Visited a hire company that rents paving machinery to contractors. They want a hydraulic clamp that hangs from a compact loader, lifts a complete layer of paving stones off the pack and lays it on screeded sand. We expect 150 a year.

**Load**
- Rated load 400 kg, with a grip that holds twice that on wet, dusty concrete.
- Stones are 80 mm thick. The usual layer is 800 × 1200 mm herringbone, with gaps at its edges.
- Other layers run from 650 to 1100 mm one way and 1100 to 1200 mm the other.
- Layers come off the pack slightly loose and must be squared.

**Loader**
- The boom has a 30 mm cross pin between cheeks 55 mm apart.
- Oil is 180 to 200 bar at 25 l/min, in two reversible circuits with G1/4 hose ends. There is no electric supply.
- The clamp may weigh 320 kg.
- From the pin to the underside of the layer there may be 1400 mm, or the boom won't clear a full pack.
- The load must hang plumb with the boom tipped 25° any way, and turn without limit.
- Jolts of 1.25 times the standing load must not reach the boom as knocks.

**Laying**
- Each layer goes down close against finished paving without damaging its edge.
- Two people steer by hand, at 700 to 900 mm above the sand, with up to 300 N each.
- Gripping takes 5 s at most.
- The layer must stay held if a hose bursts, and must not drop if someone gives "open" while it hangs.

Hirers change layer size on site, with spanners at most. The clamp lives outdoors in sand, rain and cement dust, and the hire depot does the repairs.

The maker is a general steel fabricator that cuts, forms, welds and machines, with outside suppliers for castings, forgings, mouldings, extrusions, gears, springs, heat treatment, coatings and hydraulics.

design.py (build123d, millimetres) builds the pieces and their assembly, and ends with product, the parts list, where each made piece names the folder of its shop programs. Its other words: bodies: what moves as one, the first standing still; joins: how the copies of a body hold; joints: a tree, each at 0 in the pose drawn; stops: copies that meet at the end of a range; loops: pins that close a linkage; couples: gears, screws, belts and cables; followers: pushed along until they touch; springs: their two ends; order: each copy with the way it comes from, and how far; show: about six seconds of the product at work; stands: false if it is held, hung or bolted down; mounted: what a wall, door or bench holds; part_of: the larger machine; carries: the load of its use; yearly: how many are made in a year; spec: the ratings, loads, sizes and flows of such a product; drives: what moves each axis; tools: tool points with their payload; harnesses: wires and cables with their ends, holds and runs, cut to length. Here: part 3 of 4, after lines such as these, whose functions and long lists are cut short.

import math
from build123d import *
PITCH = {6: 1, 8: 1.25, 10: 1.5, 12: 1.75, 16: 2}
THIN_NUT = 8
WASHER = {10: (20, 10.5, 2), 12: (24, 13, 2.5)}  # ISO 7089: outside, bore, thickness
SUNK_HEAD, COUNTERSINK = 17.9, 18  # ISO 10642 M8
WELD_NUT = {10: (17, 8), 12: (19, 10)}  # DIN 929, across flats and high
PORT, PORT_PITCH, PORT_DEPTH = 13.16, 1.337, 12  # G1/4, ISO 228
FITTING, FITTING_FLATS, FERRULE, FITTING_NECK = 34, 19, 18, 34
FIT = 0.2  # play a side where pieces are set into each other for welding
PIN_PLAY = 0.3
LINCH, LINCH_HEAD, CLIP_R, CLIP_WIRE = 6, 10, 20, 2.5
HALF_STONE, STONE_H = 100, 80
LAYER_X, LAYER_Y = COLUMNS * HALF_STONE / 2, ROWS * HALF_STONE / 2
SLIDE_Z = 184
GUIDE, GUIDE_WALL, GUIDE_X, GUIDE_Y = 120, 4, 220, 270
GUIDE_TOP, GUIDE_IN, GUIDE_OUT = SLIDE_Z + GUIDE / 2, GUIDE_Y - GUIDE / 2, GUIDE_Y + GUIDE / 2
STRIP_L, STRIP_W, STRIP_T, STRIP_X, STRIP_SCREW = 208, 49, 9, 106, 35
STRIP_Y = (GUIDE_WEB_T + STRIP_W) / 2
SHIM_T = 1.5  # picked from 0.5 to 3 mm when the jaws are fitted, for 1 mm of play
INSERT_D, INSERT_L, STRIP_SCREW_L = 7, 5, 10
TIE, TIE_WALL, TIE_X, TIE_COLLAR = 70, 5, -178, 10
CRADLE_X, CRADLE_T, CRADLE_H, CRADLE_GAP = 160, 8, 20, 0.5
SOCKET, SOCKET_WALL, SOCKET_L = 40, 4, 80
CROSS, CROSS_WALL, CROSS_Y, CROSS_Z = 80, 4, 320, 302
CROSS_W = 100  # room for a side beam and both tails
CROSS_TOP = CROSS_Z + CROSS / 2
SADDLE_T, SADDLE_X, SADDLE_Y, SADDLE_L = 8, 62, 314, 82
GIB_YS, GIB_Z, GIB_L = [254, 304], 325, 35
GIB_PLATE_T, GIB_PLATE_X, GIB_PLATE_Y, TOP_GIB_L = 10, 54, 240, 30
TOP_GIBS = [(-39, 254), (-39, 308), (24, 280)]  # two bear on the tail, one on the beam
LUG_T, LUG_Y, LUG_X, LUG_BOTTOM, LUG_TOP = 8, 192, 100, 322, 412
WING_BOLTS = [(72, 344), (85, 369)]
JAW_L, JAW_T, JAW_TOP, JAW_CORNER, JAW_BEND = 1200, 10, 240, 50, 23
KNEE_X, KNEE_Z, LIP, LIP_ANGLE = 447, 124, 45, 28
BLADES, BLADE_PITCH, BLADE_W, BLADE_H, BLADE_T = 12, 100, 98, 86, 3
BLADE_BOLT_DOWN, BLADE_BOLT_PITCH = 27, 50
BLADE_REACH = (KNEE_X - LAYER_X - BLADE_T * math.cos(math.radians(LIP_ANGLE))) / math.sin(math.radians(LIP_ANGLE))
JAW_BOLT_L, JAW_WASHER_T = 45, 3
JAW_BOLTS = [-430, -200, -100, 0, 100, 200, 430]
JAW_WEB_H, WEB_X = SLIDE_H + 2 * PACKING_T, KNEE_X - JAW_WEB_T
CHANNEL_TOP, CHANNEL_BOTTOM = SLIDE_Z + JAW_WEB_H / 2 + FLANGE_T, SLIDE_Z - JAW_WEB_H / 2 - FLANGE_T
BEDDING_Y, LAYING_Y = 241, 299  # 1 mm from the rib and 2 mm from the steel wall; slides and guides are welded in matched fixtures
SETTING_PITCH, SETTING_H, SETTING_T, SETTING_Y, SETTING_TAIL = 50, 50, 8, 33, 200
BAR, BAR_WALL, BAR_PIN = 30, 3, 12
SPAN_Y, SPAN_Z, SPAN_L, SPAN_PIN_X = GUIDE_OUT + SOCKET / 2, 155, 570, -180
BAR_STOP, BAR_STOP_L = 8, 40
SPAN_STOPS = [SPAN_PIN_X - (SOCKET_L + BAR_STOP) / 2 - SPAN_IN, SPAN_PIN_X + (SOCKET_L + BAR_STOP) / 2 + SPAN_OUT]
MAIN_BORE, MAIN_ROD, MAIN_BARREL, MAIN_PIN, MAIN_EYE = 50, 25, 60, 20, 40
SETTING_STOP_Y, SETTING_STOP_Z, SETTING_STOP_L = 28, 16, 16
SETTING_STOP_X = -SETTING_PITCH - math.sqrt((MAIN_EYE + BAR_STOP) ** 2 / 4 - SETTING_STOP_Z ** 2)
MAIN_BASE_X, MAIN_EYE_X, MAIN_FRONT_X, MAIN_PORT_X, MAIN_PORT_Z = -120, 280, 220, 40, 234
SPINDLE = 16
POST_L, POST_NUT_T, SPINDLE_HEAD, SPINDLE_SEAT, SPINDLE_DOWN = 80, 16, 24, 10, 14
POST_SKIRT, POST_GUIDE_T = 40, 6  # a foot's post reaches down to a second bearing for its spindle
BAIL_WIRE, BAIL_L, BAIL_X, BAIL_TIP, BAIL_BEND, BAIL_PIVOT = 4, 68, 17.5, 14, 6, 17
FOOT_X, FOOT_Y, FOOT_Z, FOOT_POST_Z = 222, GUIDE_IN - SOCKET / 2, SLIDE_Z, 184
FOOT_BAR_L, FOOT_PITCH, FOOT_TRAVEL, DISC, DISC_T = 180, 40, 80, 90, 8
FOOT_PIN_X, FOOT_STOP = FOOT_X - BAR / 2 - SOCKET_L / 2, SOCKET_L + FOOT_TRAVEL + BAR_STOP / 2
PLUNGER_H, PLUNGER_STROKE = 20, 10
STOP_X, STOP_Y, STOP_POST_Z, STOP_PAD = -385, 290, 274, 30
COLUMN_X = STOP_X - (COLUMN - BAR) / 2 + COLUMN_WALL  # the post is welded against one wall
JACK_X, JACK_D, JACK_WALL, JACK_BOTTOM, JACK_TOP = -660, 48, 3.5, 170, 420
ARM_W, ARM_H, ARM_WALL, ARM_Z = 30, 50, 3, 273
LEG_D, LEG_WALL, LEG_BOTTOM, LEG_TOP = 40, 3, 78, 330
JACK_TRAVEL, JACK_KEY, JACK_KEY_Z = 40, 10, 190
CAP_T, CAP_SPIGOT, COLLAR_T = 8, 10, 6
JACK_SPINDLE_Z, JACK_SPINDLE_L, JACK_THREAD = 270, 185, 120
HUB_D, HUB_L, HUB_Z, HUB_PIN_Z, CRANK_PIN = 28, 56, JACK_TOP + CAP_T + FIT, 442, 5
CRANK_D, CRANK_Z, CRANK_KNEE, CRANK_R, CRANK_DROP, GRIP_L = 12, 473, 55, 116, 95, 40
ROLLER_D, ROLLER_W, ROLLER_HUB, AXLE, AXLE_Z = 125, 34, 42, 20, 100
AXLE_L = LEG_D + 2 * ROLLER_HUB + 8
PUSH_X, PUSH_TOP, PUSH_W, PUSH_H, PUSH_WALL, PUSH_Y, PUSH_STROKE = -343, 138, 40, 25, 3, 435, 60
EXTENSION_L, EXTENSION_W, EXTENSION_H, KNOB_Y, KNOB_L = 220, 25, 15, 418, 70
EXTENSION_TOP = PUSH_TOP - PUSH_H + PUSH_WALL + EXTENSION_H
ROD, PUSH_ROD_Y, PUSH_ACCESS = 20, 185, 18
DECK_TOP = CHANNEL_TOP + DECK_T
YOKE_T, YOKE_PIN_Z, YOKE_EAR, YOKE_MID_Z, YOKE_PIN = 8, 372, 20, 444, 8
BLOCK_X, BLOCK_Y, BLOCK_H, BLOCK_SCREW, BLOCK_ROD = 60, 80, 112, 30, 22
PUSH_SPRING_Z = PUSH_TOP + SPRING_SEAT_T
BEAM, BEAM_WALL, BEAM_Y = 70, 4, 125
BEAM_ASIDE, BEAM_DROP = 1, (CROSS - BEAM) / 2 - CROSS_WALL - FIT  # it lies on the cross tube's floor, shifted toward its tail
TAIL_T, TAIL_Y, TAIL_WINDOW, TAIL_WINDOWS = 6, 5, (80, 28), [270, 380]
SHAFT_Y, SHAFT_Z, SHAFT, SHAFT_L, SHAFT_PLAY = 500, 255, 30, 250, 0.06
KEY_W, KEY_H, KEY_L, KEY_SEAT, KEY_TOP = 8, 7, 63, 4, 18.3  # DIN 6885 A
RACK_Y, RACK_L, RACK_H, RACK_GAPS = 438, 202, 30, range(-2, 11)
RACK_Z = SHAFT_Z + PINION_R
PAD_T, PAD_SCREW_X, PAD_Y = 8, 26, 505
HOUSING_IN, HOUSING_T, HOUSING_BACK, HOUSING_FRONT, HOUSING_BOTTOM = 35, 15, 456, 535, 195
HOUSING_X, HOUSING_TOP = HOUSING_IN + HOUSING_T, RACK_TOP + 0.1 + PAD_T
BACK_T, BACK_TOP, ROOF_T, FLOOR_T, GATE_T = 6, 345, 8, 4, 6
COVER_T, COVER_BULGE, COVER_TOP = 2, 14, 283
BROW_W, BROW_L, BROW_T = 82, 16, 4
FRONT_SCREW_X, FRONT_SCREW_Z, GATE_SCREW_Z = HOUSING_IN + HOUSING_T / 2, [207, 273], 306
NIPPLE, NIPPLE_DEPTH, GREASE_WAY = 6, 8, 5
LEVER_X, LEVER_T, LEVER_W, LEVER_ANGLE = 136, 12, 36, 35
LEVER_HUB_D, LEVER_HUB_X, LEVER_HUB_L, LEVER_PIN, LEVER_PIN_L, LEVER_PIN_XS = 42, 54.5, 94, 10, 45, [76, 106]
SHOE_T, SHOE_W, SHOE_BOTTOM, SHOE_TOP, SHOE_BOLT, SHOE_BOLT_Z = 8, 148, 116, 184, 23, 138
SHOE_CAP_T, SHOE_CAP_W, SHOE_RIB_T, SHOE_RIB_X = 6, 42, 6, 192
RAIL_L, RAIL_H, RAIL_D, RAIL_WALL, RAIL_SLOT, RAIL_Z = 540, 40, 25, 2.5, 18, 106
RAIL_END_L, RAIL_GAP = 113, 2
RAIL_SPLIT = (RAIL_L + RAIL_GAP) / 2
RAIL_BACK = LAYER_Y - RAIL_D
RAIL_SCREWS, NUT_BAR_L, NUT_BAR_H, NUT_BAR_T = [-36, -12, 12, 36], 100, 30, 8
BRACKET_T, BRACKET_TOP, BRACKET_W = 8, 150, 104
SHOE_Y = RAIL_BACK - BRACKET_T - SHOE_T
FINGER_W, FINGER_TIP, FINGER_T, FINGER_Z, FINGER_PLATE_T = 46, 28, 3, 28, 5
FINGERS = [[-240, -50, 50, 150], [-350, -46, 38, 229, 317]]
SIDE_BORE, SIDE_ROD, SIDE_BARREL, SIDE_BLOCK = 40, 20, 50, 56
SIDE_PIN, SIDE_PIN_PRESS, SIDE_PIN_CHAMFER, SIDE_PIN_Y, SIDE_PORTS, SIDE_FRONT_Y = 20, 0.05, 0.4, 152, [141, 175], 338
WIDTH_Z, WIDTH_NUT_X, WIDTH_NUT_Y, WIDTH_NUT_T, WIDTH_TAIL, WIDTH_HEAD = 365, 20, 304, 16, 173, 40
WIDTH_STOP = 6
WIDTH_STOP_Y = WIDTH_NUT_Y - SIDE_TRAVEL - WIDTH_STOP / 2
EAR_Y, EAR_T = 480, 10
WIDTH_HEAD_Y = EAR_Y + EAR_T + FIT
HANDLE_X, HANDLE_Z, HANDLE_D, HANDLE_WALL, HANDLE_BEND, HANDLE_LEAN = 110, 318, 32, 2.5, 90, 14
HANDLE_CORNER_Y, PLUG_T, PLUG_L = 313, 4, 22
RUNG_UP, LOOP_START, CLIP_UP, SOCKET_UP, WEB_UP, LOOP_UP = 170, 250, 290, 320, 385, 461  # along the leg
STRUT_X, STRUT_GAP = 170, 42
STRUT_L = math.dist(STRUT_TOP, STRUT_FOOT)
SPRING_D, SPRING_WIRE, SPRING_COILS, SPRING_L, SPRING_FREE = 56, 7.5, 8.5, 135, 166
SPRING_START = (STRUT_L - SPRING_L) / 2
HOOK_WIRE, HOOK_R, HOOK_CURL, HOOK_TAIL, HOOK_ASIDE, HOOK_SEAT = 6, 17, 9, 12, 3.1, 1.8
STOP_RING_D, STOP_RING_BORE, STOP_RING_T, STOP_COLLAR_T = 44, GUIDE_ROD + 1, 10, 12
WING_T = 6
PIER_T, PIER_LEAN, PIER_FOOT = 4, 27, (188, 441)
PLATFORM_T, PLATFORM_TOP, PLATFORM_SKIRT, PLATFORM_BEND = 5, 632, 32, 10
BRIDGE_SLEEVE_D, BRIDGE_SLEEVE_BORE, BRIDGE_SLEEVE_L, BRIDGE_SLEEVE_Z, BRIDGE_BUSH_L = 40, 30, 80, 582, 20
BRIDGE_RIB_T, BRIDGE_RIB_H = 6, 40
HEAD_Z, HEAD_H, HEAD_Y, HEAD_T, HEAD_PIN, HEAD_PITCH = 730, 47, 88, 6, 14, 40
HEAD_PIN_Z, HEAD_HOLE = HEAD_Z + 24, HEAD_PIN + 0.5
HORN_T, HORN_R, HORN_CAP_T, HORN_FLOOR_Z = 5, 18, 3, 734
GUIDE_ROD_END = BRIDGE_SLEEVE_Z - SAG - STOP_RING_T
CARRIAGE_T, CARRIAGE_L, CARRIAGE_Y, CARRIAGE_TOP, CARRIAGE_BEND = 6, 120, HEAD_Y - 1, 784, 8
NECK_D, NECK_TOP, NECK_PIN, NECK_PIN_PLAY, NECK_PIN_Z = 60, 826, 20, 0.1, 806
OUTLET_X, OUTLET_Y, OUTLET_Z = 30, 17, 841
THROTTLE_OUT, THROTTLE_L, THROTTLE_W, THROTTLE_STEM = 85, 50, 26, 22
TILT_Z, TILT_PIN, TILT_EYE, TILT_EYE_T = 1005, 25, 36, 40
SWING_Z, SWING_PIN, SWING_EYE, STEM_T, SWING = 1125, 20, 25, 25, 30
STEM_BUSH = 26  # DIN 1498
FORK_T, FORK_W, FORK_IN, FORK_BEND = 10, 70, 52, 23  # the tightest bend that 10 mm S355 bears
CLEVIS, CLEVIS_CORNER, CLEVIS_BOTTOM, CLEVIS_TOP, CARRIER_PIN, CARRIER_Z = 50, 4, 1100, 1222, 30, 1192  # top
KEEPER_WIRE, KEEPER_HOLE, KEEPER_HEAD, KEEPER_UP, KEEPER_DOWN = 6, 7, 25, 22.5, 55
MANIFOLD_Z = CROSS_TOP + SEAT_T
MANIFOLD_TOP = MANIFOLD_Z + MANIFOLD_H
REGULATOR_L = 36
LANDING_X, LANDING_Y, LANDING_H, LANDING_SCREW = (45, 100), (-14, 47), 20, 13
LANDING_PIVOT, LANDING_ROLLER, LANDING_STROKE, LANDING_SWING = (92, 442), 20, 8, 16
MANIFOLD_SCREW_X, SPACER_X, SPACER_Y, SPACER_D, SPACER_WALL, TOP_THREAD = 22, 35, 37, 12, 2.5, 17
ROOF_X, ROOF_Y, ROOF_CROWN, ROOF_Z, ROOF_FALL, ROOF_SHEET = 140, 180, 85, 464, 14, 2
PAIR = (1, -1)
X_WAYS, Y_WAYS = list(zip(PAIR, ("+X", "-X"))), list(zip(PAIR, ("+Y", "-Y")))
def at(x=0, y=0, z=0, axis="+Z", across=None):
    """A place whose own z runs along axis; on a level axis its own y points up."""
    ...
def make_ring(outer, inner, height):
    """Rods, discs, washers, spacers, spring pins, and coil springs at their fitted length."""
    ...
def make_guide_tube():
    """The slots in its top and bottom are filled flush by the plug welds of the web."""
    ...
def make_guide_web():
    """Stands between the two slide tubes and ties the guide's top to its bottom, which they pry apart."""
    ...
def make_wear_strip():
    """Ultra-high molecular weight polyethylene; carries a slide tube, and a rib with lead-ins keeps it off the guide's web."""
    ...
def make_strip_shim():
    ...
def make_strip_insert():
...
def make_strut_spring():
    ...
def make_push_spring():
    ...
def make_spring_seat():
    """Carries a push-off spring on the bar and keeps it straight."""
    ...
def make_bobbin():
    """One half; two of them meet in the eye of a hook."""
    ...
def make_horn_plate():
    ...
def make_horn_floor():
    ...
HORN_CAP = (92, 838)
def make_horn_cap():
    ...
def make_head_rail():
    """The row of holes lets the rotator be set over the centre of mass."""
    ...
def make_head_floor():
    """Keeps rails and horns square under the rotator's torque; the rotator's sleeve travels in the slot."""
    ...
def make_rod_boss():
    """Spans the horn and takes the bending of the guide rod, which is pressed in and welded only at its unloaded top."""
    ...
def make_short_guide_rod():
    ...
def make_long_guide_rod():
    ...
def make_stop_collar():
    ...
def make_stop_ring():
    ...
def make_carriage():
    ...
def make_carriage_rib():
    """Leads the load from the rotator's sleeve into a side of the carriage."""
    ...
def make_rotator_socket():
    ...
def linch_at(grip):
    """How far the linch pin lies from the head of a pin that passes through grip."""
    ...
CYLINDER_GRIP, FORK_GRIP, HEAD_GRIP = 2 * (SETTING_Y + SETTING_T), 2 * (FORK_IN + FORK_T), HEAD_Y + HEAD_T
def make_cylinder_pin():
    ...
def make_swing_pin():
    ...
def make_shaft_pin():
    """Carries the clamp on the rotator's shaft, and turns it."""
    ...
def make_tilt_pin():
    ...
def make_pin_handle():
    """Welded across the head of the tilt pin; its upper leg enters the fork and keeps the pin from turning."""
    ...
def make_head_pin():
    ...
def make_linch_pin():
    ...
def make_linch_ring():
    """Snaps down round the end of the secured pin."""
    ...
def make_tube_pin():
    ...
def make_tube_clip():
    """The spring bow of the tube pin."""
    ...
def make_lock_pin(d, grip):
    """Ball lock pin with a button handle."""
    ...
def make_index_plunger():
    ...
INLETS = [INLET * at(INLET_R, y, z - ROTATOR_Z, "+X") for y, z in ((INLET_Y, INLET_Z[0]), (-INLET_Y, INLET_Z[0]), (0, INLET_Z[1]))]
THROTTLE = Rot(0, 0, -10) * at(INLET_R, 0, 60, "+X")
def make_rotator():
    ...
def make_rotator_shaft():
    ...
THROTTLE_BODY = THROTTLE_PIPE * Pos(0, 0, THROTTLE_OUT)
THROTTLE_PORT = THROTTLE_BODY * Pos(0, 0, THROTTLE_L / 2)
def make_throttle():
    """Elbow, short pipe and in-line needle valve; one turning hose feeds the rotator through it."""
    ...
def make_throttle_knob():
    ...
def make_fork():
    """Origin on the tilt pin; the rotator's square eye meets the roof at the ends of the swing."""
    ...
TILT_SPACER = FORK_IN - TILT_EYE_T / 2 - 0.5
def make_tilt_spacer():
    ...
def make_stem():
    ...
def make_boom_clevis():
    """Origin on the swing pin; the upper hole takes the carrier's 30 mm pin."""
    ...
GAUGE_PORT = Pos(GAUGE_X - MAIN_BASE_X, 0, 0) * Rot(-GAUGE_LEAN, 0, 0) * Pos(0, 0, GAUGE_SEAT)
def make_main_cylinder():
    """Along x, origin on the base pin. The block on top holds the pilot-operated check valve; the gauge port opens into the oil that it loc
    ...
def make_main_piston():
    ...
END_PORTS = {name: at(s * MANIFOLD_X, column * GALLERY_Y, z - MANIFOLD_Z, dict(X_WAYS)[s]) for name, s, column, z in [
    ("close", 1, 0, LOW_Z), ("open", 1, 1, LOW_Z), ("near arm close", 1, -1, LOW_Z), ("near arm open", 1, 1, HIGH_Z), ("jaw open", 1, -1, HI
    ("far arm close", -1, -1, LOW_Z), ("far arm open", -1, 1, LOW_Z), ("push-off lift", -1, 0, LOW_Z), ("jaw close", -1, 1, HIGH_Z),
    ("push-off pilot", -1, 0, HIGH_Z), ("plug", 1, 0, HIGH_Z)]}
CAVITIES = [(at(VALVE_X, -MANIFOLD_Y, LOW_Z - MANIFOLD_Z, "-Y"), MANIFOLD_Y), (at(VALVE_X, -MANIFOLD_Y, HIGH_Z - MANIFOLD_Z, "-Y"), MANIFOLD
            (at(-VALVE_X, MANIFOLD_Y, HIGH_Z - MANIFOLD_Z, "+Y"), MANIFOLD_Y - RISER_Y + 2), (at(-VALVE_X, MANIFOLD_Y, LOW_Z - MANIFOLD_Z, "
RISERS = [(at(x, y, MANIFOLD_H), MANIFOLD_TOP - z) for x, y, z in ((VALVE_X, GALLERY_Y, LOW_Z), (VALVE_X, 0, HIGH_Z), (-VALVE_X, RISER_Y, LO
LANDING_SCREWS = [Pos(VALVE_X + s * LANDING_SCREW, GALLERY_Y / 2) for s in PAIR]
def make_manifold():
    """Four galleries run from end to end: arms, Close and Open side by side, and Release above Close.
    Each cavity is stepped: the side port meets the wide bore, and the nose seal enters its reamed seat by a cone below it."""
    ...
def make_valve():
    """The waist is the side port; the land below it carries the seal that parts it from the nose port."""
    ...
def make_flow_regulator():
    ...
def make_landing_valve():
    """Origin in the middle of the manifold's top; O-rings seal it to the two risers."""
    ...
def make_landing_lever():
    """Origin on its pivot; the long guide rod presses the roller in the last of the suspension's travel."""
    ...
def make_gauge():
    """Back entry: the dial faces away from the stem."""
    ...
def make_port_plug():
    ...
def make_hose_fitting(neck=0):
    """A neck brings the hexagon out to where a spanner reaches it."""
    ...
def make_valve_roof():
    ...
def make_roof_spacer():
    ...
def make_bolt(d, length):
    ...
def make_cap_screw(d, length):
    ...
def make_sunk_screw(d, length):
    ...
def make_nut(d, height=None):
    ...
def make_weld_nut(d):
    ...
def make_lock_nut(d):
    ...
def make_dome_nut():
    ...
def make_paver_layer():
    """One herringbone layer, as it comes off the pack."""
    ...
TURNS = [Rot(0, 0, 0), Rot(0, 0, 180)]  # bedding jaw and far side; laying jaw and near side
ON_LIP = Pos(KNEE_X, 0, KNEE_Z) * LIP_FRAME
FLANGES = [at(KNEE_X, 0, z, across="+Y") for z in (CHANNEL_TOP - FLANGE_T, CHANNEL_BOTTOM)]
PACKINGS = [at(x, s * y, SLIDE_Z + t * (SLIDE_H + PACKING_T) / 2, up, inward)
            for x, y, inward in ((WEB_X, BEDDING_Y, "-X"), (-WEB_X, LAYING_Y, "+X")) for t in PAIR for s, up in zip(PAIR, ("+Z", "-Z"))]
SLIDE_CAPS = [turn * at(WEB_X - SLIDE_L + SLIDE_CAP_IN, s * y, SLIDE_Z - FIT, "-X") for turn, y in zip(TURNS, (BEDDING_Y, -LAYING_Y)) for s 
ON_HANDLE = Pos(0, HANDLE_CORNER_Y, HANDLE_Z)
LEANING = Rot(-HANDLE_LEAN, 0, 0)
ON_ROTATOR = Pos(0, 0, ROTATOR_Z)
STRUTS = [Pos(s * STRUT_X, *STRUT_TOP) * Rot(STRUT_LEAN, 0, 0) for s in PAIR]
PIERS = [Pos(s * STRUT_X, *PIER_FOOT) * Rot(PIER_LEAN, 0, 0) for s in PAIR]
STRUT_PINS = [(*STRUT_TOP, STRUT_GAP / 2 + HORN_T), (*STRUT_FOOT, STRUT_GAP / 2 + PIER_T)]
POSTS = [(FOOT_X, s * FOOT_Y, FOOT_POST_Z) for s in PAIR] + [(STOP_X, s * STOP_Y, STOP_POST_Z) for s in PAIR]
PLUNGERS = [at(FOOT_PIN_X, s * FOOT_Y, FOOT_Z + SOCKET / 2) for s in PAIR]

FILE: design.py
HEADS = [Pos(x, y, head_height(z)) * Rot(0, 0, -90) for x, y, z in POSTS]  # the bail swings up on the side of its own +y
JACKS = [Pos(JACK_X, s * STOP_Y, 0) for s in PAIR]
ROLLER_Y = (AXLE_L - ROLLER_HUB) / 2 - PIN_PLAY
BASE_PIN_AT = at(MAIN_BASE_X, CYLINDER_GRIP / 2, SLIDE_Z, "+Y")
TILT_PIN_AT = at(-FORK_GRIP / 2, 0, TILT_Z, "-X")
SWING_PIN_AT = at(0, CLEVIS / 2, SWING_Z, "+Y")
SHAFT_PIN_AT = at(NECK_D / 2, 0, NECK_PIN_Z, "+X", "-Z")
SECURED = [(SWING_PIN_AT, SWING_PIN, CLEVIS), (TILT_PIN_AT, TILT_PIN, FORK_GRIP),
           *[(at(s * HEAD_PITCH, 0, HEAD_PIN_Z, way), HEAD_PIN, HEAD_GRIP) for s in PAIR for _, way in Y_WAYS],
           (BASE_PIN_AT, MAIN_PIN, CYLINDER_GRIP), (SHAFT_PIN_AT, NECK_PIN, NECK_D)]
LINCH_PINS = [pin * Pos(0, (d + LINCH_HEAD) / 2 - CLIP_R, -linch_at(grip)) for pin, d, grip in SECURED]
TUBE_PINS = [ON_HANDLE * Pos(*on_leg(s * HANDLE_X, CLIP_UP)) * LEANING for s in PAIR]
STRIPS = [at(s * STRIP_X, GUIDE_Y, SLIDE_Z + t * (GUIDE / 2 - GUIDE_WALL - SHIM_T), way, along) * Pos(0, STRIP_Y)
          for t, way in zip(PAIR, ("-Z", "+Z")) for _, along in X_WAYS for s in PAIR]
STRIP_INSERTS = [strip * at(s * STRIP_SCREW, axis="-Z") for strip in STRIPS for s in PAIR]
TAIL_X = -BEAM_ASIDE - BEAM / 2 - TAIL_T
GIB_TIPS = [at(x, y, GIB_Z, way) for x, way in ((BEAM / 2 - BEAM_ASIDE + FIT, "+X"), (TAIL_X - FIT, "-X")) for y in GIB_YS]
RAIL_ENDS = [at(s * RAIL_SPLIT, RAIL_BACK + RAIL_D / 2, RAIL_Z, up, way) for (s, way), up in zip(X_WAYS, ("+Z", "-Z"))]
ON_MANIFOLD = Pos(0, 0, MANIFOLD_Z)
*MANIFOLD_PORTS, SPARE_PORT = [ON_MANIFOLD * port for port in END_PORTS.values()]
VALVES = [ON_MANIFOLD * mouth for mouth, _ in CAVITIES]


def both(*places):
    return [turn * place for turn in TURNS for place in places]


def on_jacks(*places):
    return [jack * place for jack in JACKS for place in places]


def copies(piece, places):
    return [place * piece for place in places]


def on_fingers(y):
    return [turn * at(x, y, RAIL_Z, "+Y") for turn, row in zip(TURNS, FINGERS) for x in row]


def on_shoes(y, way):
    return both(*[at(s * LEVER_X + t * SHOE_BOLT, y, SHOE_BOLT_Z, way) for s in PAIR for t in PAIR])


def on_rail(middle, y, way, steps=(0,)):
    return both(*[at(s * (middle + x), y, RAIL_Z, way) for s in PAIR for x in steps])


FITTINGS = {
    "Manifold fitting": [port * Pos(0, 0, REGULATOR_L) for port in MANIFOLD_PORTS[:2]] + MANIFOLD_PORTS[2:],
    "Main fitting": [at(s * MAIN_PORT_X, 0, MAIN_PORT_Z, way) for s, way in X_WAYS],
    "Side fitting": both(*[at(-SIDE_BLOCK / 2, y, CROSS_Z, "-X") for y in SIDE_PORTS]),
    "Push fitting": [Pos(PUSH_X, 0, DECK_TOP) * port for port in PUSH_PORTS],
    "Outlet fitting": [at(OUTLET_X, s * OUTLET_Y, OUTLET_Z, "+X") for s in PAIR],
    "Inlet fitting": [ON_ROTATOR * port for port in INLETS + [THROTTLE * THROTTLE_PORT]],
}

if __name__ == "__main__":
    assembly = Compound(children=[
        *copies(make_guide_tube(), both(at(0, GUIDE_Y, SLIDE_Z, "+X"))),  # Guide tube
        *copies(make_guide_web(), both(at(0, GUIDE_Y, SLIDE_Z - FIT, "+Y"))),  # Guide web
        at(TIE_X, 0, SLIDE_Z, "+Y") * make_tie_tube(),  # Tie tube-1
        *copies(make_cylinder_lug(), [at(MAIN_BASE_X, s * (SETTING_Y + SETTING_T / 2), SLIDE_Z, "-Y") for s in PAIR]),  # Cylinder lug
        at(CRADLE_X, 0, SLIDE_Z - (MAIN_BARREL + CRADLE_H) / 2 - CRADLE_GAP, "+Y") * make_cradle(),  # Cradle-1
        *copies(make_socket(), [at(x, s * y, z, "+X") for x, y, z in ((SPAN_PIN_X, SPAN_Y, SPAN_Z), (FOOT_PIN_X, FOOT_Y, FOOT_Z)) for s in PAIR]),  # Bar guide
        at(0, 0, CROSS_Z) * make_cross_tube(),  # Cross tube-1
        *copies(make_saddle_plate(), both(at(0, SADDLE_Y, GUIDE_TOP, "+Y"))),  # Saddle plate
        *copies(make_saddle_cheek(), both(*[at(s * (CROSS_W + SADDLE_T) / 2, SADDLE_Y - SADDLE_L, CROSS_Z, "+X") for s in PAIR])),  # Saddle cheek
        *copies(make_gib_plate(), both(at(z=CROSS_TOP))),  # Gib plate
        *copies(make_width_nut(), both(at(0, WIDTH_NUT_Y, WIDTH_Z, "+Y"))),  # Width nut
        *copies(make_lug_plate(), both(at(0, LUG_Y - LUG_T, CROSS_TOP, "+Y"))),  # Lug plate
        at(0, 0, CROSS_TOP) * make_manifold_seat(),  # Manifold base-1
        *copies(make_wear_strip(), both(*STRIPS)),  # Wear strip
        *copies(make_strip_insert(), both(*STRIP_INSERTS)),  # Strip insert
        *copies(make_strip_shim(), both(*STRIPS)),  # Strip shim
        *copies(make_bolt(6, STRIP_SCREW_L), both(*[insert * Pos(0, 0, SHIM_T + GUIDE_WALL) for insert in STRIP_INSERTS])),  # Strip screw
        *copies(make_bolt(8, GIB_L), both(*[tip * Pos(0, 0, GIB_L) for tip in GIB_TIPS])),  # Gib screw
        *copies(make_nut(8), both(*[at(s * (CROSS_W / 2 + SADDLE_T), y, GIB_Z, way) for s, way in X_WAYS for y in GIB_YS])),  # Gib nut
        *copies(make_bolt(10, TOP_GIB_L), both(*[at(x, y, CROSS_Z - BEAM_DROP + (BEAM + FIT) / 2 + TOP_GIB_L) for x, y in TOP_GIBS])),  # Top gib screw
        *copies(make_nut(10), both(*[at(x, y, CROSS_TOP + GIB_PLATE_T) for x, y in TOP_GIBS])),  # Top gib nut

        *copies(make_jaw_plate(), both(at(KNEE_X, 0, KNEE_Z))),  # Jaw plate
        *copies(make_blade(), both(*[ON_LIP * at(-BLADE_T, y, -BLADE_REACH, "+X") for y in BLADE_YS])),  # Lamella
        *copies(make_ring(*WASHER[10]), both(*[ON_LIP * at(-BLADE_T, y, -BLADE_BOLT_DOWN, "-X") for y in BLADE_BOLT_YS])),  # Lamella washer
        *copies(make_bolt(10, 25), both(*[ON_LIP * at(-BLADE_T - WASHER[10][2], y, -BLADE_BOLT_DOWN, "-X") for y in BLADE_BOLT_YS])),  # Lamella bolt
        *copies(make_dome_nut(), both(*[ON_LIP * at(JAW_T, y, -BLADE_BOLT_DOWN, "+X") for y in BLADE_BOLT_YS])),  # Dome nut
        *copies(make_ring(37, 13, JAW_WASHER_T), both(*[at(KNEE_X + JAW_T, y, SLIDE_Z, "+X") for y in JAW_BOLTS])),  # Jaw washer
        *copies(make_bolt(12, JAW_BOLT_L), both(*[at(KNEE_X + JAW_T + JAW_WASHER_T, y, SLIDE_Z, "+X") for y in JAW_BOLTS])),  # Jaw bolt
        *copies(make_ring(*WASHER[12]), both(*[at(WEB_X, y, SLIDE_Z, "-X") for y in JAW_BOLTS])),  # Jaw nut washer
        *copies(make_nut(12), both(*[at(WEB_X - WASHER[12][2], y, SLIDE_Z, "-X") for y in JAW_BOLTS])),  # Jaw nut
        *copies(make_jaw_web(), both(at(WEB_X, 0, SLIDE_Z, "+X"))),  # Jaw web
        FLANGES[0] * make_bedding_flange(),  # Bedding flange-1
        FLANGES[1] * make_lower_bedding_flange(),  # Lower bedding flange-1
        *copies(make_laying_flange(), [TURNS[1] * place for place in FLANGES]),  # Laying flange
        *copies(make_slide_packing(), PACKINGS),  # Slide packing
        *copies(make_bedding_slide(), [at(WEB_X, s * BEDDING_Y, SLIDE_Z, "-X") for s in PAIR]),  # Bedding slide
        *copies(make_laying_slide(), [at(-WEB_X, s * LAYING_Y, SLIDE_Z, "+X", way) for s, way in Y_WAYS]),  # Laying slide
        *copies(make_slide_cap(), SLIDE_CAPS),  # Slide cap
        *copies(make_setting_bar(), [at(MAIN_EYE_X, s * (SETTING_Y + SETTING_T / 2), SLIDE_Z, "-Y") for s in PAIR]),  # Setting bar
        *copies(make_ring(BAR_STOP, 5, SETTING_STOP_L), [at(MAIN_EYE_X + SETTING_STOP_X, s * SETTING_STOP_Y, SLIDE_Z + SETTING_STOP_Z, way) for s, way in Y_WAYS]),  # Jaw stop pin
        at(MAIN_EYE_X, -CYLINDER_GRIP / 2, SLIDE_Z, "-Y") * make_lock_pin(MAIN_PIN, CYLINDER_GRIP),  # Setting pin-1

        *copies(make_span_bar(), [at(-WEB_X, s * SPAN_Y, SPAN_Z, "+X") for s in PAIR]),  # Span bar
        *copies(make_ring(BAR_STOP, 5, BAR_STOP_L), [at(x, s * SPAN_Y, SPAN_Z - BAR / 2) for x in SPAN_STOPS for s in PAIR]),  # Span stop pin
        *copies(make_lock_pin(BAR_PIN, SOCKET), [at(SPAN_PIN_X, s * SPAN_Y, SPAN_Z + SOCKET / 2) for s in PAIR]),  # Lock pin
        at(MAIN_BASE_X, 0, SLIDE_Z) * make_main_cylinder(),  # Main cylinder-1
        at(MAIN_EYE_X, 0, SLIDE_Z) * make_main_piston(),  # Main piston rod-1
        BASE_PIN_AT * make_cylinder_pin(),  # Cylinder pin-1

        *copies(make_foot_bar(), [at(FOOT_X - BAR / 2, s * FOOT_Y, FOOT_Z, "-X") for s in PAIR]),  # Foot bar
        *copies(make_ring(BAR_STOP, 5, BAR_STOP_L), [at(FOOT_X - BAR / 2 - FOOT_STOP, s * FOOT_Y, FOOT_Z - BAR / 2) for s in PAIR]),  # Foot stop pin
        *copies(make_ring(24, BAR_PIN + 0.1, PLUNGER_H), PLUNGERS),  # Plunger sleeve
        *copies(make_index_plunger(), PLUNGERS),  # Index plunger
        *copies(make_stop_column(), [at(COLUMN_X, s * STOP_Y, CHANNEL_TOP) for s in PAIR]),  # Stop column
        *copies(make_foot_post(), [at(x, y, z - POST_SKIRT) for x, y, z in POSTS[:2]]),  # Foot post
        *copies(make_post_guide(), [at(x, y, z - POST_SKIRT - POST_GUIDE_T) for x, y, z in POSTS[:2]]),  # Post guide
        *copies(make_depth_post(), [at(*post) for post in POSTS[2:]]),  # Depth post
        *copies(make_post_nut(), [at(x, y, z + POST_L) for x, y, z in POSTS]),  # Post nut
        *copies(make_foot_spindle(), [at(x, y, STONE_H) for x, y, _ in POSTS[:2]]),  # Foot spindle
        *copies(make_stop_spindle(), [at(x, y, STONE_H) for x, y, _ in POSTS[2:]]),  # Stop spindle
        *copies(make_spindle_head(), [head * Rot(0, 0, 90) for head in HEADS]),  # Spindle head
        *copies(make_bail(), [head * Pos(0, 0, BAIL_PIVOT) for head in HEADS]),  # Bail
        *copies(make_foot_disc(), [at(x, y, STONE_H) for x, y, _ in POSTS[:2]]),  # Foot disc
        *copies(make_stop_pad(), [at(x, y, STONE_H) for x, y, _ in POSTS[2:]]),  # Stop disc
        *copies(make_nut(16, THIN_NUT), [at(x, y, STONE_H + DISC_T) for x, y, _ in POSTS]),  # Disc nut

        *copies(make_roller_arm(), on_jacks(at(z=ARM_Z))),  # Roller arm
        *copies(make_arm_gusset(), on_jacks(at(ARM_L, 0, ARM_Z + ARM_H / 2, "-Y"))),  # Arm gusset
        *copies(make_roller_post(), on_jacks(at(z=JACK_BOTTOM))),  # Roller post
        *copies(make_post_cap(), on_jacks(at(z=JACK_TOP))),  # Post cap
        *copies(make_weld_nut(JACK_KEY), on_jacks(at(-JACK_D / 2, 0, JACK_KEY_Z, "-X"))),  # Post weld nut
        *copies(make_bolt(JACK_KEY, 16), on_jacks(at(-JACK_D / 2 - WELD_NUT[JACK_KEY][1], 0, JACK_KEY_Z, "-X"))),  # Leg guide screw
        *copies(make_roller_leg(), on_jacks(at(z=AXLE_Z))),  # Roller leg
        *copies(make_leg_nut(), on_jacks(at(z=LEG_TOP))),  # Leg nut
        *copies(make_roller_axle(), on_jacks(at(0, 0, AXLE_Z, "+Y"))),  # Roller axle
        *copies(make_ring(37, 21, 3), on_jacks(*[at(0, s * (LEG_D / 2 + PIN_PLAY), AXLE_Z, way) for s, way in Y_WAYS])),  # Roller washer
        *copies(make_roller(), on_jacks(*[at(0, s * ROLLER_Y, AXLE_Z, way) for s, way in Y_WAYS])),  # Roller
        *copies(make_ring(30, 8.4, 2), on_jacks(*[at(0, s * AXLE_L / 2, AXLE_Z, way) for s, way in Y_WAYS])),  # Axle washer
        *copies(make_bolt(8, 16), on_jacks(*[at(0, s * (AXLE_L / 2 + 2), AXLE_Z, way) for s, way in Y_WAYS])),  # Axle screw
        *copies(make_jack_spindle(), on_jacks(at(z=JACK_SPINDLE_Z))),  # Jack spindle
        *copies(make_jack_collar(), on_jacks(at(z=JACK_TOP - CAP_SPIGOT - COLLAR_T - PIN_PLAY))),  # Jack collar
        *copies(make_crank_hub(), on_jacks(at(z=HUB_Z))),  # Crank hub
        *copies(make_ring(CRANK_PIN, 3, HUB_D), on_jacks(at(0, -HUB_D / 2, HUB_PIN_Z, "+Y"))),  # Crank pin
        *copies(make_crank(), on_jacks(at(z=CRANK_Z))),  # Crank
        *copies(make_crank_grip(), on_jacks(at(CRANK_R, 0, CRANK_Z - CRANK_END - 4))),  # Crank grip

        at(PUSH_X, 0, CHANNEL_TOP) * make_deck(),  # Deck-1
        *copies(make_guide_sleeve(), [at(PUSH_X, s * PUSH_ROD_Y, DECK_TOP) for s in PAIR]),  # Guide sleeve
        *copies(make_guide_bush(), [at(PUSH_X, s * PUSH_ROD_Y, DECK_TOP) for s in PAIR]),  # Guide bush
        at(PUSH_X, 0, PUSH_TOP - PUSH_H / 2, "+Y") * make_push_bar(),  # Push bar-1
        *copies(make_bar_extension(), [at(PUSH_X, s * (PUSH_Y - EXTENSION_L), EXTENSION_TOP - EXTENSION_H / 2, way) for s, way in Y_WAYS]),  # Bar extension
        *copies(make_weld_nut(12), [at(PUSH_X, s * KNOB_Y, PUSH_TOP) for s in PAIR]),  # Bar weld nut
        *copies(make_clamp_knob(), [at(PUSH_X, s * KNOB_Y, EXTENSION_TOP + KNOB_L) for s in PAIR]),  # Clamp knob
        *copies(make_push_rod(), [at(PUSH_X, s * PUSH_ROD_Y, PUSH_TOP) for s in PAIR]),  # Push rod
        *copies(make_cap_screw(10, 20), [at(PUSH_X, s * PUSH_ROD_Y, PUSH_TOP - PUSH_WALL, "-Z") for s in PAIR]),  # Push rod screw
        *copies(make_spring_seat(), [at(PUSH_X, s * PUSH_ROD_Y, PUSH_TOP) for s in PAIR]),  # Spring seat
        *copies(make_push_spring(), [at(PUSH_X, s * PUSH_ROD_Y, PUSH_SPRING_Z) for s in PAIR]),  # Push spring
        at(PUSH_X, 0, YOKE_PIN_Z, "+X") * make_yoke(),  # Yoke-1
        *copies(make_ring(YOKE_PIN, 5, ROD), [at(PUSH_X - ROD / 2, y, z, "+X") for y, z in ((PUSH_ROD_Y, YOKE_PIN_Z), (-PUSH_ROD_Y, YOKE_PIN_Z), (0, YOKE_MID_Z))]),  # Yoke pin
        at(PUSH_X, 0, DECK_TOP) * make_push_cylinder(),  # Push cylinder-1
        at(PUSH_X, 0, YOKE_MID_Z) * make_push_piston(),  # Push piston rod-1
        *copies(make_cap_screw(8, 110), [at(PUSH_X, s * BLOCK_SCREW, DECK_TOP + BLOCK_H - 10) for s in PAIR]),  # Block screw

        *copies(make_side_beam(), both(at(-BEAM_ASIDE, BEAM_Y, CROSS_Z - BEAM_DROP))),  # Side beam
        *copies(make_beam_tail(), both(at(TAIL_X, 0, CROSS_Z - BEAM_DROP, "+X"))),  # Beam tail
        *copies(make_housing_back(), both(at(0, HOUSING_BACK - BACK_T, SHAFT_Z, "+Y"))),  # Housing back
        *copies(make_housing_side(), both(*[at(s * FRONT_SCREW_X, SHAFT_Y, SHAFT_Z, "+X") for s in PAIR])),  # Housing side
        *copies(make_housing_roof(), both(at(0, PAD_Y, HOUSING_TOP))),  # Housing roof
        *copies(make_housing_floor(), both(at(0, SHAFT_Y, HOUSING_BOTTOM + FLOOR_T))),  # Housing floor
        *copies(make_ear_plate(), both(at(0, EAR_Y, WIDTH_Z, "+Y"))),  # Ear plate
        *copies(make_gear_cover(), both(at(0, HOUSING_FRONT, SHAFT_Z))),  # Gear cover
        *copies(make_bolt(8, 12), both(*[at(s * FRONT_SCREW_X, HOUSING_FRONT + COVER_T, z, "+Y") for s in PAIR for z in FRONT_SCREW_Z])),  # Cover screw
        *copies(make_rack_gate(), both(at(0, HOUSING_FRONT, SHAFT_Z, "+Y"))),  # Rack gate
        *copies(make_gate_brow(), both(at(0, HOUSING_FRONT + GATE_T, HOUSING_TOP + ROOF_T - BROW_T))),  # Gate brow
        *copies(make_bolt(8, 16), both(*[at(s * FRONT_SCREW_X, HOUSING_FRONT + GATE_T, GATE_SCREW_Z, "+Y") for s in PAIR])),  # Gate screw
        *copies(make_rack_pad(), both(at(0, PAD_Y, HOUSING_TOP - PAD_T))),  # Rack pad
        *copies(make_ring(12, 6.4, 1.6), both(*[at(s * PAD_SCREW_X, PAD_Y, HOUSING_TOP + ROOF_T) for s in PAIR])),  # Pad washer
        *copies(make_bolt(6, 16), both(*[at(s * PAD_SCREW_X, PAD_Y, HOUSING_TOP + ROOF_T + 1.6) for s in PAIR])),  # Pad screw
        *copies(make_side_cylinder(), both(at(0, SIDE_PIN_Y, CROSS_Z))),  # Side cylinder
        *copies(make_side_piston(), both(at(0, RACK_Y, CROSS_Z, "+Y"))),  # Side piston rod
        *copies(make_anchor_pin(), both(at(0, SIDE_PIN_Y, CROSS_Z - BEAM_DROP))),  # Anchor pin
        *copies(make_rack(), both(at(0, SHAFT_Y, RACK_Z))),  # Rack
        *copies(make_pinion(), both(at(0, SHAFT_Y, SHAFT_Z, "+X", "+Z"))),  # Pinion
        *copies(make_arm_shaft(), both(at(0, SHAFT_Y, SHAFT_Z, "+X", "+Z"))),  # Arm shaft
        *copies(make_key(), both(at(0, SHAFT_Y, SHAFT_Z + SHAFT / 2 - KEY_SEAT))),  # Parallel key
        *copies(make_arm_bush(), both(*[at(s * HOUSING_X, SHAFT_Y, SHAFT_Z, way) for s, way in X_WAYS])),  # Arm bush
        *copies(make_grease_nipple(), both(*[at(s * FRONT_SCREW_X, SHAFT_Y, HOUSING_BOTTOM, "-Z") for s in PAIR])),  # Grease nipple
        *copies(make_lever_hub(), both(*[at(s * LEVER_HUB_X, SHAFT_Y, SHAFT_Z, way) for s, way in X_WAYS])),  # Lever hub
        *copies(make_ring(LEVER_PIN, 6, LEVER_PIN_L), both(*[at(s * x, SHAFT_Y, SHAFT_Z - LEVER_PIN_L / 2) for s in PAIR for x in LEVER_PIN_XS])),  # Lever pin
        *copies(make_lever(), both(*[at(s * LEVER_X, SHAFT_Y, SHAFT_Z, "+X") for s in PAIR])),  # Lever
        *copies(make_lever_shoe(), both(*[at(s * LEVER_X, SHOE_Y, SHOE_BOLT_Z, "+Y") for s in PAIR])),  # Lever shoe
        *copies(make_shoe_cap(), both(*[at(s * LEVER_X, SHOE_Y + SHOE_T / 2, SHOE_TOP) for s in PAIR])),  # Shoe cap
        *copies(make_shoe_rib(), both(*[at(s * SHOE_RIB_X, SHOE_Y + SHOE_T, SHOE_TOP, "+X") for s in PAIR])),  # Shoe rib
        *copies(make_bolt(10, 30), on_shoes(RAIL_BACK, "+Y")),  # Shoe bolt
        *copies(make_ring(*WASHER[10]), on_shoes(SHOE_Y, "-Y")),  # Shoe washer
        *copies(make_lock_nut(10), on_shoes(SHOE_Y - WASHER[10][2], "-Y")),  # Shoe nut
        *copies(make_rail_bracket(), on_rail(LEVER_X, RAIL_BACK - BRACKET_T, "+Y")),  # Rail bracket
        *copies(make_side_rail(), both(at(0, RAIL_BACK + RAIL_D / 2, RAIL_Z))),  # Side rail
        *copies(make_rail_end(), both(*RAIL_ENDS)),  # Rail end
        *copies(make_end_plate(), both(*[at(s * RAIL_SPLIT, RAIL_BACK - BRACKET_T / 2, RAIL_Z, way) for s, way in zip(PAIR, ("-Y", "+Y"))])),  # End plate
        *copies(make_nut_bar(), [place for x in (LEVER_X, RAIL_SPLIT) for place in on_rail(x, RAIL_BACK + RAIL_WALL, "+Y")]),  # Nut bar
        *copies(make_sunk_screw(8, 20), on_rail(LEVER_X, RAIL_BACK - BRACKET_T + (COUNTERSINK - SUNK_HEAD) / 2, "-Y", RAIL_SCREWS)),  # Rail screw
        *copies(make_bolt(8, 20), on_rail(RAIL_SPLIT, RAIL_BACK - BRACKET_T, "-Y", RAIL_SCREWS)),  # Rail end screw
        *copies(make_channel_nut(), on_fingers(LAYER_Y - RAIL_WALL)),  # Channel nut
        *copies(make_finger(), on_fingers(LAYER_Y)),  # Finger
        *copies(make_finger_plate(), on_fingers(LAYER_Y + FINGER_T)),  # Finger plate
        *copies(make_bolt(10, 20), on_fingers(LAYER_Y + FINGER_T + FINGER_PLATE_T)),  # Finger bolt
        *copies(make_width_spindle(), both(at(0, WIDTH_TAIL, WIDTH_Z, "+Y"))),  # Width spindle
        *copies(make_width_head(), both(at(0, WIDTH_HEAD_Y, WIDTH_Z, "+Y"))),  # Width head
        *copies(make_lock_nut(16), both(at(0, EAR_Y - FIT, WIDTH_Z, "-Y"))),  # Thrust nut
        *copies(make_ring(WIDTH_STOP, 3.6, 24), both(at(-12, WIDTH_STOP_Y, WIDTH_Z, "+X"))),  # Width stop pin

        *copies(make_handle_leg(), both(*[ON_HANDLE * Pos(s * HANDLE_X, 0, 0) for s in PAIR])),  # Handle leg
        *copies(make_handle_plug(), both(*[at(s * HANDLE_X, EAR_Y - PLUG_T, HANDLE_Z, "+Y") for s in PAIR])),  # Handle plug
        *copies(make_bolt(10, 25), both(*[at(s * HANDLE_X, EAR_Y + EAR_T, HANDLE_Z, "+Y") for s in PAIR])),  # Handle bolt
        *copies(make_handle_rung(), both(ON_HANDLE * Pos(*on_leg(0, RUNG_UP)) * LEANING)),  # Handle rung
        TURNS[0] * ON_HANDLE * make_far_loop(),  # Far handle loop-1
        TURNS[1] * ON_HANDLE * make_near_loop(),  # Near handle loop-1
        TURNS[0] * ON_HANDLE * make_far_web(),  # Far handle web-1
        TURNS[1] * ON_HANDLE * make_near_web(),  # Near handle web-1
        *copies(make_tube_pin(), both(*TUBE_PINS)),  # Tube pin
        *copies(make_tube_clip(), both(*TUBE_PINS)),  # Tube clip

        at(z=PLATFORM_TOP) * make_platform(),  # Bridge pan-1
        at(z=PLATFORM_TOP) * make_buffer(),  # Buffer-1
        *copies(make_bridge_sleeve(), both(at(STRUT_X, 0, BRIDGE_SLEEVE_Z))),  # Bridge sleeve
        *copies(make_bridge_bush(), [at(s * STRUT_X, 0, BRIDGE_SLEEVE_Z + up) for up in (BRIDGE_SLEEVE_L - BRIDGE_BUSH_L, 0) for s in PAIR]),  # Bridge bush
        at(0, 0, PIER_TOP - BRIDGE_RIB_H / 2, "-Y") * make_bridge_rib(),  # Bridge rib-1
        *copies(make_pier(), both(*PIERS)),  # Pier
        *copies(make_pier_ear(), both(*[pier * at(s * (STRUT_GAP + PIER_T) / 2, axis="+X") for pier in PIERS for s in PAIR])),  # Pier ear
        *copies(make_wing(), both(*[at(0, LUG_Y + WING_T / 2, CROSS_TOP, way) for way in ("-Y", "+Y")])),  # Wing
        *copies(make_bolt(10, 30), both(*[at(s * x, LUG_Y + WING_T, z, "+Y") for s in PAIR for x, z in WING_BOLTS])),  # Bridge bolt
        *copies(make_lock_nut(10), both(*[at(s * x, LUG_Y - LUG_T, z, "-Y") for s in PAIR for x, z in WING_BOLTS])),  # Bridge nut
        *copies(make_strut_hook(), both(*[strut * end * at(HOOK_ASIDE, axis="+X") for strut in STRUTS for end in (at(), Pos(0, 0, -STRUT_L) * Rot(0, 180, 0))])),  # Strut hook
        *copies(make_strut_spring(), both(*[strut * Pos(0, 0, -SPRING_START - SPRING_L) for strut in STRUTS])),  # Strut spring
        *copies(make_bobbin(), both(*[at(s * STRUT_X, y, z, way) for s in PAIR for y, z, _ in STRUT_PINS for way in ("+X", "-X")])),  # Bobbin
        *copies(make_bolt(12, 70), both(*[at(s * (STRUT_X - half), y, z, way) * Rot(180, 0, 0) for s, way in X_WAYS for y, z, half in STRUT_PINS])),  # Strut bolt
        *copies(make_lock_nut(12), both(*[at(s * (STRUT_X + half), y, z, way) for s, way in X_WAYS for y, z, half in STRUT_PINS])),  # Strut nut
        *copies(make_horn_plate(), both(*[at(STRUT_X + s * (STRUT_GAP + HORN_T) / 2, 0, HEAD_Z, "+X") for s in PAIR])),  # Horn plate
        *copies(make_horn_floor(), both(at(STRUT_X, 0, HORN_FLOOR_Z))),  # Horn floor
        *copies(make_horn_cap(), both(*[Pos(STRUT_X, 0, 0) * Rot(0, 0, turn) * Pos(0, *HORN_CAP) for turn in (0, 180)])),  # Horn cap
        *copies(make_head_rail(), [at(0, y, HEAD_Z, "-Y") for y in (HEAD_Y + HEAD_T, -HEAD_Y)]),  # Head rail
        at(z=HEAD_Z) * make_head_floor(),  # Head floor-1
        *copies(make_rod_boss(), both(at(STRUT_X, 0, HORN_FLOOR_Z + HORN_T))),  # Rod boss
        at(STRUT_X, 0, GUIDE_ROD_END) * make_long_guide_rod(),  # Long guide rod-1
        at(-STRUT_X, 0, GUIDE_ROD_END) * make_short_guide_rod(),  # Short guide rod-1
        *copies(make_stop_ring(), both(at(STRUT_X, 0, GUIDE_ROD_END))),  # Stop ring
        *copies(make_stop_collar(), both(at(STRUT_X, 0, GUIDE_ROD_END, "-Z"))),  # Stop collar
        *copies(make_lock_nut(16), both(at(STRUT_X, 0, GUIDE_ROD_END - STOP_COLLAR_T, "-Z"))),  # Stop nut
        at(z=CARRIAGE_TOP) * make_carriage(),  # Carriage-1
        at(z=NECK_TOP) * make_rotator_socket(),  # Rotator sleeve-1
        *copies(make_carriage_rib(), both(at(0, 0, CARRIAGE_TOP - CARRIAGE_T, "+X"))),  # Carriage rib
        *copies(make_head_pin(), [at(s * HEAD_PITCH, 0, HEAD_PIN_Z, "+Y") for s in PAIR]),  # Head pin
        SHAFT_PIN_AT * make_shaft_pin(),  # Shaft pin-1

        ON_ROTATOR * make_rotator(),  # Rotator-1
        ON_ROTATOR * make_rotator_shaft(),  # Rotator shaft-1
        ON_ROTATOR * THROTTLE * make_throttle(),  # Throttle-1
        ON_ROTATOR * THROTTLE * THROTTLE_BODY * at(-THROTTLE_STEM, axis="-X") * make_throttle_knob(),  # Throttle knob-1
        at(z=TILT_Z) * make_fork(),  # Fork-1
        at(0, 0, SWING_Z, "-Y") * make_stem(),  # Stem-1
        at(0, STEM_T / 2, SWING_Z, "-Y") * make_ring(STEM_BUSH, SWING_PIN + FIT, STEM_T),  # Stem bush-1
        *copies(make_tilt_spacer(), both(at((FORK_IN + TILT_EYE_T / 2 - TILT_SPACER) / 2, 0, TILT_Z, "+X"))),  # Tilt spacer
        TILT_PIN_AT * make_tilt_pin(),  # Tilt pin-1
        TILT_PIN_AT * Pos(0, 0, KEEPER_HEAD + KEEPER_WIRE / 2) * make_pin_handle(),  # Pin toggle-1
        at(z=SWING_Z) * make_boom_clevis(),  # Boom clevis-1
        SWING_PIN_AT * make_swing_pin(),  # Swing pin-1
        *copies(make_linch_pin(), LINCH_PINS),  # Linch pin
        *copies(make_linch_ring(), LINCH_PINS),  # Linch clip

        ON_MANIFOLD * make_manifold(),  # Manifold-1
        *copies(make_ring(16, 8.4, 1.6), [Pos(0, 0, MANIFOLD_TOP) * screw for screw in MANIFOLD_SCREWS]),  # Manifold washer
        *copies(make_cap_screw(8, 90), [Pos(0, 0, MANIFOLD_TOP + 1.6) * screw for screw in MANIFOLD_SCREWS]),  # Manifold screw
        *copies(make_valve(), VALVES[:3]),  # Sequence valve
        VALVES[3] * make_valve(),  # Relief valve-1
        *copies(make_flow_regulator(), MANIFOLD_PORTS[:2]),  # Flow regulator
        at(z=MANIFOLD_TOP) * make_landing_valve(),  # Landing valve-1
        at(LANDING_PIVOT[0], 0, LANDING_PIVOT[1]) * make_landing_lever(),  # Landing lever-1
        *copies(make_cap_screw(6, 35), [Pos(0, 0, MANIFOLD_TOP + LANDING_H) * screw for screw in LANDING_SCREWS]),  # Landing screw
        Pos(MAIN_BASE_X, 0, SLIDE_Z) * GAUGE_PORT * make_gauge(),  # Gauge-1
        *copies(make_port_plug(), [SPARE_PORT, ON_MANIFOLD * RISERS[2][0]]),  # Port plug
        *copies(make_roof_spacer(), both(*[at(SPACER_X, s * SPACER_Y, MANIFOLD_TOP) for s in PAIR])),  # Cover spacer
        at(z=ROOF_Z) * make_valve_roof(),  # Valve cover-1
        *copies(make_bolt(6, 45), both(*[at(SPACER_X, s * SPACER_Y, ROOF_Z + ROOF_SHEET) for s in PAIR])),  # Valve cover screw
        *copies(make_hose_fitting(), FITTINGS["Manifold fitting"]),  # Manifold fitting
        *copies(make_hose_fitting(), FITTINGS["Main fitting"]),  # Main fitting
        *copies(make_hose_fitting(FITTING_NECK), FITTINGS["Side fitting"]),  # Side fitting
        *copies(make_hose_fitting(), FITTINGS["Push fitting"]),  # Push fitting
        *copies(make_hose_fitting(), FITTINGS["Outlet fitting"]),  # Outlet fitting
        *copies(make_hose_fitting(), FITTINGS["Inlet fitting"]),  # Inlet fitting
        at() * make_paver_layer(),  # Paver layer-1
    ])


# ======== Pieces
S355, S235 = "structural steel S355", "mild steel S235"
YELLOW, BRIGHT, BLACK = "#b9a55e zinc steel", "zinc steel", "black paint"  # zinc with yellow and with clear passivation


def made(names, material=S355, finish=YELLOW, **more):
    return {name: {"folder": name.lower().replace(" ", "_"), "material": material, "finish": finish, **more} for name in names.split(", ")}


def bought(names, what, **more):
    return {name: {"bought": what, **more} for name in names.split(", ")}


def steel(names, what, grams, finish=BRIGHT, **more):
    return bought(names, what, material="steel", finish=finish, grams=grams, **more)


def thread(male, d, start, end, place=Location(), pitch=None):
    return {"male": male, "d": d, "pitch": pitch or PITCH[d], "from": list((place * Pos(0, 0, start)).position), "to": list((place * Pos(0, 0, end)).position)}


def ports(*places, depth=PORT_DEPTH):
    return [thread(False, PORT, 0, -depth, place, PORT_PITCH) for place in places]


def nipple(length):
    return [thread(True, PORT, 0, -length, pitch=PORT_PITCH)]


MAIN_UNIT = "hydraulic cylinder 50/25 x 200, 200 bar, with pilot-operated check valve and gauge port"
SIDE_UNIT = "hydraulic cylinder 40/20 x 100, 200 bar, cushioned, with rear ports, spherical eye and pilot-operated check valve"

PUSH_UNIT = "single-acting hydraulic block cylinder 22 x 60, 200 bar, with pilot-operated check valve"
LANDING_UNIT = f"roller lever seat valve 2/2 with overtravel, {LANDING_SWING} degree swing, normally closed, spring return, free reverse flow, subplate mounting, 250 bar, 20 l/min"
ROTATOR_UNIT = "hydraulic vane motor rotator, endless, 10 kN, 450 Nm, with two-way rotary union"
LINCH_UNIT, TUBE_PIN_UNIT = "linch pin DIN 11023 6 x 42 with spring clip ring", "tube linch pin 6 x 32 with spring clip"
PLUNGER_UNIT = "weld-on index plunger, 12 mm pin, spring return"
THROTTLE_UNIT = "in-line needle throttle valve G1/4 with elbow"

PIECES = {
    **made("Guide tube, Guide web, Tie tube, Cylinder lug, Cradle, Bar guide, Cross tube, Saddle plate, Lug plate, Manifold base"),
    **made("Saddle cheek", threads=[thread(False, 8, -SADDLE_T / 2, SADDLE_T / 2, hole) for hole in GIB_HOLES]),
    **made("Gib plate", threads=[thread(False, 10, 0, GIB_PLATE_T, at(x, y)) for x, y in TOP_GIBS]),
    **made("Width nut", threads=[thread(False, SPINDLE, 0, WIDTH_NUT_T)]),
    **made("Wear strip", "HDPE", "black plastic"),  # grade PE 1000, friction 0.12 on zinc
    **made("Strip shim", "PET", "white plastic"),
    **made("Jaw plate, Bedding slide, Laying slide, Setting bar, Span bar, Foot bar, Stop column, Depth post, Foot post, Post guide"),
    **made("Jaw web, Bedding flange, Lower bedding flange, Laying flange, Slide packing, Slide cap"),
    **made("Lamella", "spring steel", "blackened steel"),
    **made("Cylinder pin, Swing pin, Shaft pin, Head pin", "alloy steel 42CrMo4", BRIGHT),
    **made("Post nut", threads=[thread(False, SPINDLE, 0, POST_NUT_T)]),
    **made("Foot spindle", finish=BRIGHT, threads=[thread(True, SPINDLE, 0, head_height(FOOT_POST_Z) - STONE_H)]),
    **made("Stop spindle", finish=BRIGHT, threads=[thread(True, SPINDLE, 0, head_height(STOP_POST_Z) - STONE_H)]),
    **made("Spindle head, Width head, Jack collar, Crank hub, Crank, Tilt pin", finish=BRIGHT),
    **made("Bail", "stainless steel 304", "stainless steel", set=True),
    **made("Foot disc, Stop disc", threads=[thread(False, SPINDLE, 0, DISC_T)]),
    **made("Roller arm, Arm gusset, Roller post, Post cap, Roller leg, Roller axle"),
    **made("Leg nut", threads=[thread(False, SPINDLE, CAP_T, -CAP_SPIGOT)]),
    **made("Jack spindle", finish=BRIGHT, threads=[thread(True, SPINDLE, 0, JACK_THREAD)]),
    **made("Pin toggle", S235, BRIGHT),
    **made("Deck, Guide sleeve, Push bar, Bar extension, Yoke"),
    **made("Push rod", "steel C45"),
    **made("Spring seat", "PA6", "black plastic"),
    **made("Anchor pin", "steel C45", "blackened steel"),
    **made("Push spring, Strut spring", "spring steel", BLACK),
    **made("Side beam, Beam tail, Housing back, Housing side, Housing roof, Housing floor, Ear plate, Rack gate, Gate brow, Lever hub, Lever, Lever shoe"),
    **made("Gear cover, Valve cover", "steel DC01"),
    **made("Rack pad, Arm bush, Guide bush, Bridge bush", "phosphor bronze", "bronze"),
    **made("Rack", "alloy steel 42CrMo4", "blackened steel"),
    **made("Pinion", "case-hardening steel 16MnCr5", "blackened steel"),
    **made("Arm shaft", "alloy steel 42CrMo4", "blackened steel"),
    **made("Shoe cap, Shoe rib, Rail bracket, End plate"),
    **made("Nut bar", finish=BRIGHT, threads=[thread(False, 8, 0, NUT_BAR_T, at(x)) for x in RAIL_SCREWS]),
    **made("Finger plate", S235, BRIGHT),
    **made("Finger", "spring steel", BRIGHT),
    **made("Width spindle", finish=BRIGHT, threads=[thread(True, SPINDLE, 0, EAR_Y - WIDTH_TAIL)]),
    **made("Handle leg, Handle plug, Handle rung, Far handle loop, Near handle loop, Far handle web, Near handle web", S235),
    **made("Pier, Horn floor, Horn cap, Carriage, Tilt spacer, Cover spacer", S235),
    **made("Bridge pan, Bridge sleeve, Bridge rib, Wing, Pier ear, Horn plate, Head rail, Head floor, Rod boss, Long guide rod, Short guide rod, Carriage rib, Rotator sleeve, Fork, Stem, Boom clevis"),
    **made("Stop collar", threads=[thread(False, SPINDLE, 0, STOP_COLLAR_T)]),
    **made("Buffer, Stop ring", "rubber NR", "black rubber"),
    **made("Strut hook", "spring steel", BLACK),
    **made("Bobbin", "free-cutting steel 11SMnPb30", BRIGHT),
    **made("Manifold", "aluminium 7075-T6", "aluminium"),

    # Screws without a lock nut, the dome nuts and the side piston rods are fitted with thread locker.
    **bought("Strip screw", f"ISO4017 M6x{STRIP_SCREW_L}"),
    **bought("Strip insert", f"INSERT M6x{INSERT_L}"),
    **bought("Pad screw", "ISO4017 M6x16"),
    **bought("Valve cover screw", "ISO4017 M6x45"),
    **bought("Cover screw", "ISO4017 M8x12"),
    **bought("Axle screw, Gate screw", "ISO4017 M8x16"),
    **bought("Rail end screw", "ISO4017 M8x20"),
    **bought("Gib screw", f"ISO4017 M8x{GIB_L}"),
    **bought("Leg guide screw", "ISO4017 M10x16"),
    **bought("Finger bolt", "ISO4017 M10x20"),
    **bought("Lamella bolt, Handle bolt", "ISO4017 M10x25"),
    **bought("Shoe bolt, Bridge bolt", "ISO4017 M10x30"),
    **bought("Top gib screw", f"ISO4017 M10x{TOP_GIB_L}"),
    **bought("Jaw bolt", f"ISO4017 M12x{JAW_BOLT_L}"),  # class 10.9 with class 10 nuts, drawn to 120 N m: 60 kN against 19 kN from the grip
    **bought("Strut bolt", "ISO4017 M12x70"),
    **bought("Rail screw", "ISO10642 M8x20"),
    **bought("Landing screw", "ISO4762 M6x35"),
    **bought("Manifold screw", "ISO4762 M8x90"),
    **bought("Block screw", "ISO4762 M8x110"),
    **bought("Push rod screw", "ISO4762 M10x20"),
    **bought("Gib nut", "ISO4032 M8"),  # locks the gib screw at the play that is set
    **bought("Top gib nut", "ISO4032 M10"),
    **bought("Jaw nut", "ISO4032 M12"),
    **bought("Disc nut", "ISO4035 M16"),
    **bought("Shoe nut, Bridge nut", "ISO7040 M10"),
    **bought("Strut nut", "ISO7040 M12"),
    **bought("Thrust nut, Stop nut", "ISO7040 M16"),
    **bought("Dome nut", "DIN1587 M10"),
    **bought("Pad washer", "ISO7089 M6"),
    **bought("Manifold washer", "ISO7089 M8"),
    **bought("Lamella washer, Shoe washer", "ISO7089 M10"),
    **bought("Jaw nut washer", "ISO7089 M12"),
    **bought("Roller washer", "ISO7089 M20"),
    **steel("Jaw washer", "large washer DIN 9021 13 x 37", 22),
    **steel("Axle washer", "large washer 8.4 x 30", 10),
    **steel("Post weld nut", "weld nut DIN 929 M10", 10, YELLOW, threads=[thread(False, 10, 0, WELD_NUT[10][1])]),
    **steel("Bar weld nut", "weld nut DIN 929 M12", 14, YELLOW, threads=[thread(False, 12, 0, WELD_NUT[12][1])]),
    **steel("Side rail", f"galvanised mounting channel 40 x 25 x 2.5, {RAIL_L} long, holed back", 1060),  # stock channel that the maker saws, drills and slots
    **steel("Rail end", f"galvanised mounting channel 40 x 25 x 2.5, {RAIL_END_L} long, holed back", 235),
    **steel("Channel nut", "channel nut M10 for mounting channel 40 x 25", 37, threads=[thread(False, 10, 0, -8)]),
    **steel("Clamp knob", "star knob screw DIN 6336 M12", 190, threads=[thread(True, 12, -14, -KNOB_L)]),
    **steel("Width stop pin", "spring pin ISO 8752 6 x 24", 3),
    **steel("Crank pin", "spring pin ISO 8752 5 x 28", 3),
    **steel("Jaw stop pin", "spring pin ISO 8752 8 x 16", 4),
    **steel("Yoke pin", "spring pin ISO 8752 8 x 20", 5),
    **steel("Span stop pin, Foot stop pin", "spring pin ISO 8752 8 x 40", 10),
    **steel("Lever pin", f"spring pin ISO 8752 10 x {LEVER_PIN_L}", 18),  # its chamfers lie outside the hub
    **steel("Stem bush", "hardened tension bush DIN 1498 20 x 26 x 25", 41, "blackened steel"),  # greased when the swing pin goes in
    **steel("Grease nipple", "grease nipple DIN 71412 A M6", 3, threads=[thread(True, NIPPLE, 0, -5.5)]),
    **steel("Parallel key", "parallel key DIN 6885 A 8 x 7 x 63", 27, "steel"),
    **steel("Setting pin", "ball lock pin 20 x 82", 340),
    **steel("Lock pin", "ball lock pin 12 x 40", 90),
    **steel("Plunger sleeve", PLUNGER_UNIT, 50, YELLOW),
    **steel("Index plunger", PLUNGER_UNIT, 70),
    **steel("Linch pin", LINCH_UNIT, 16, YELLOW),
    **bought("Linch clip", LINCH_UNIT, material="spring steel", finish=YELLOW, grams=5, flexible=True),
    **steel("Tube pin", TUBE_PIN_UNIT, 13),
    **bought("Tube clip", TUBE_PIN_UNIT, material="spring steel", finish=BRIGHT, grams=2.4, flexible=True),
    **bought("Roller", "polyamide wheel 125 x 34, plain bore 20", material="PA6", finish="white plastic", grams=330),
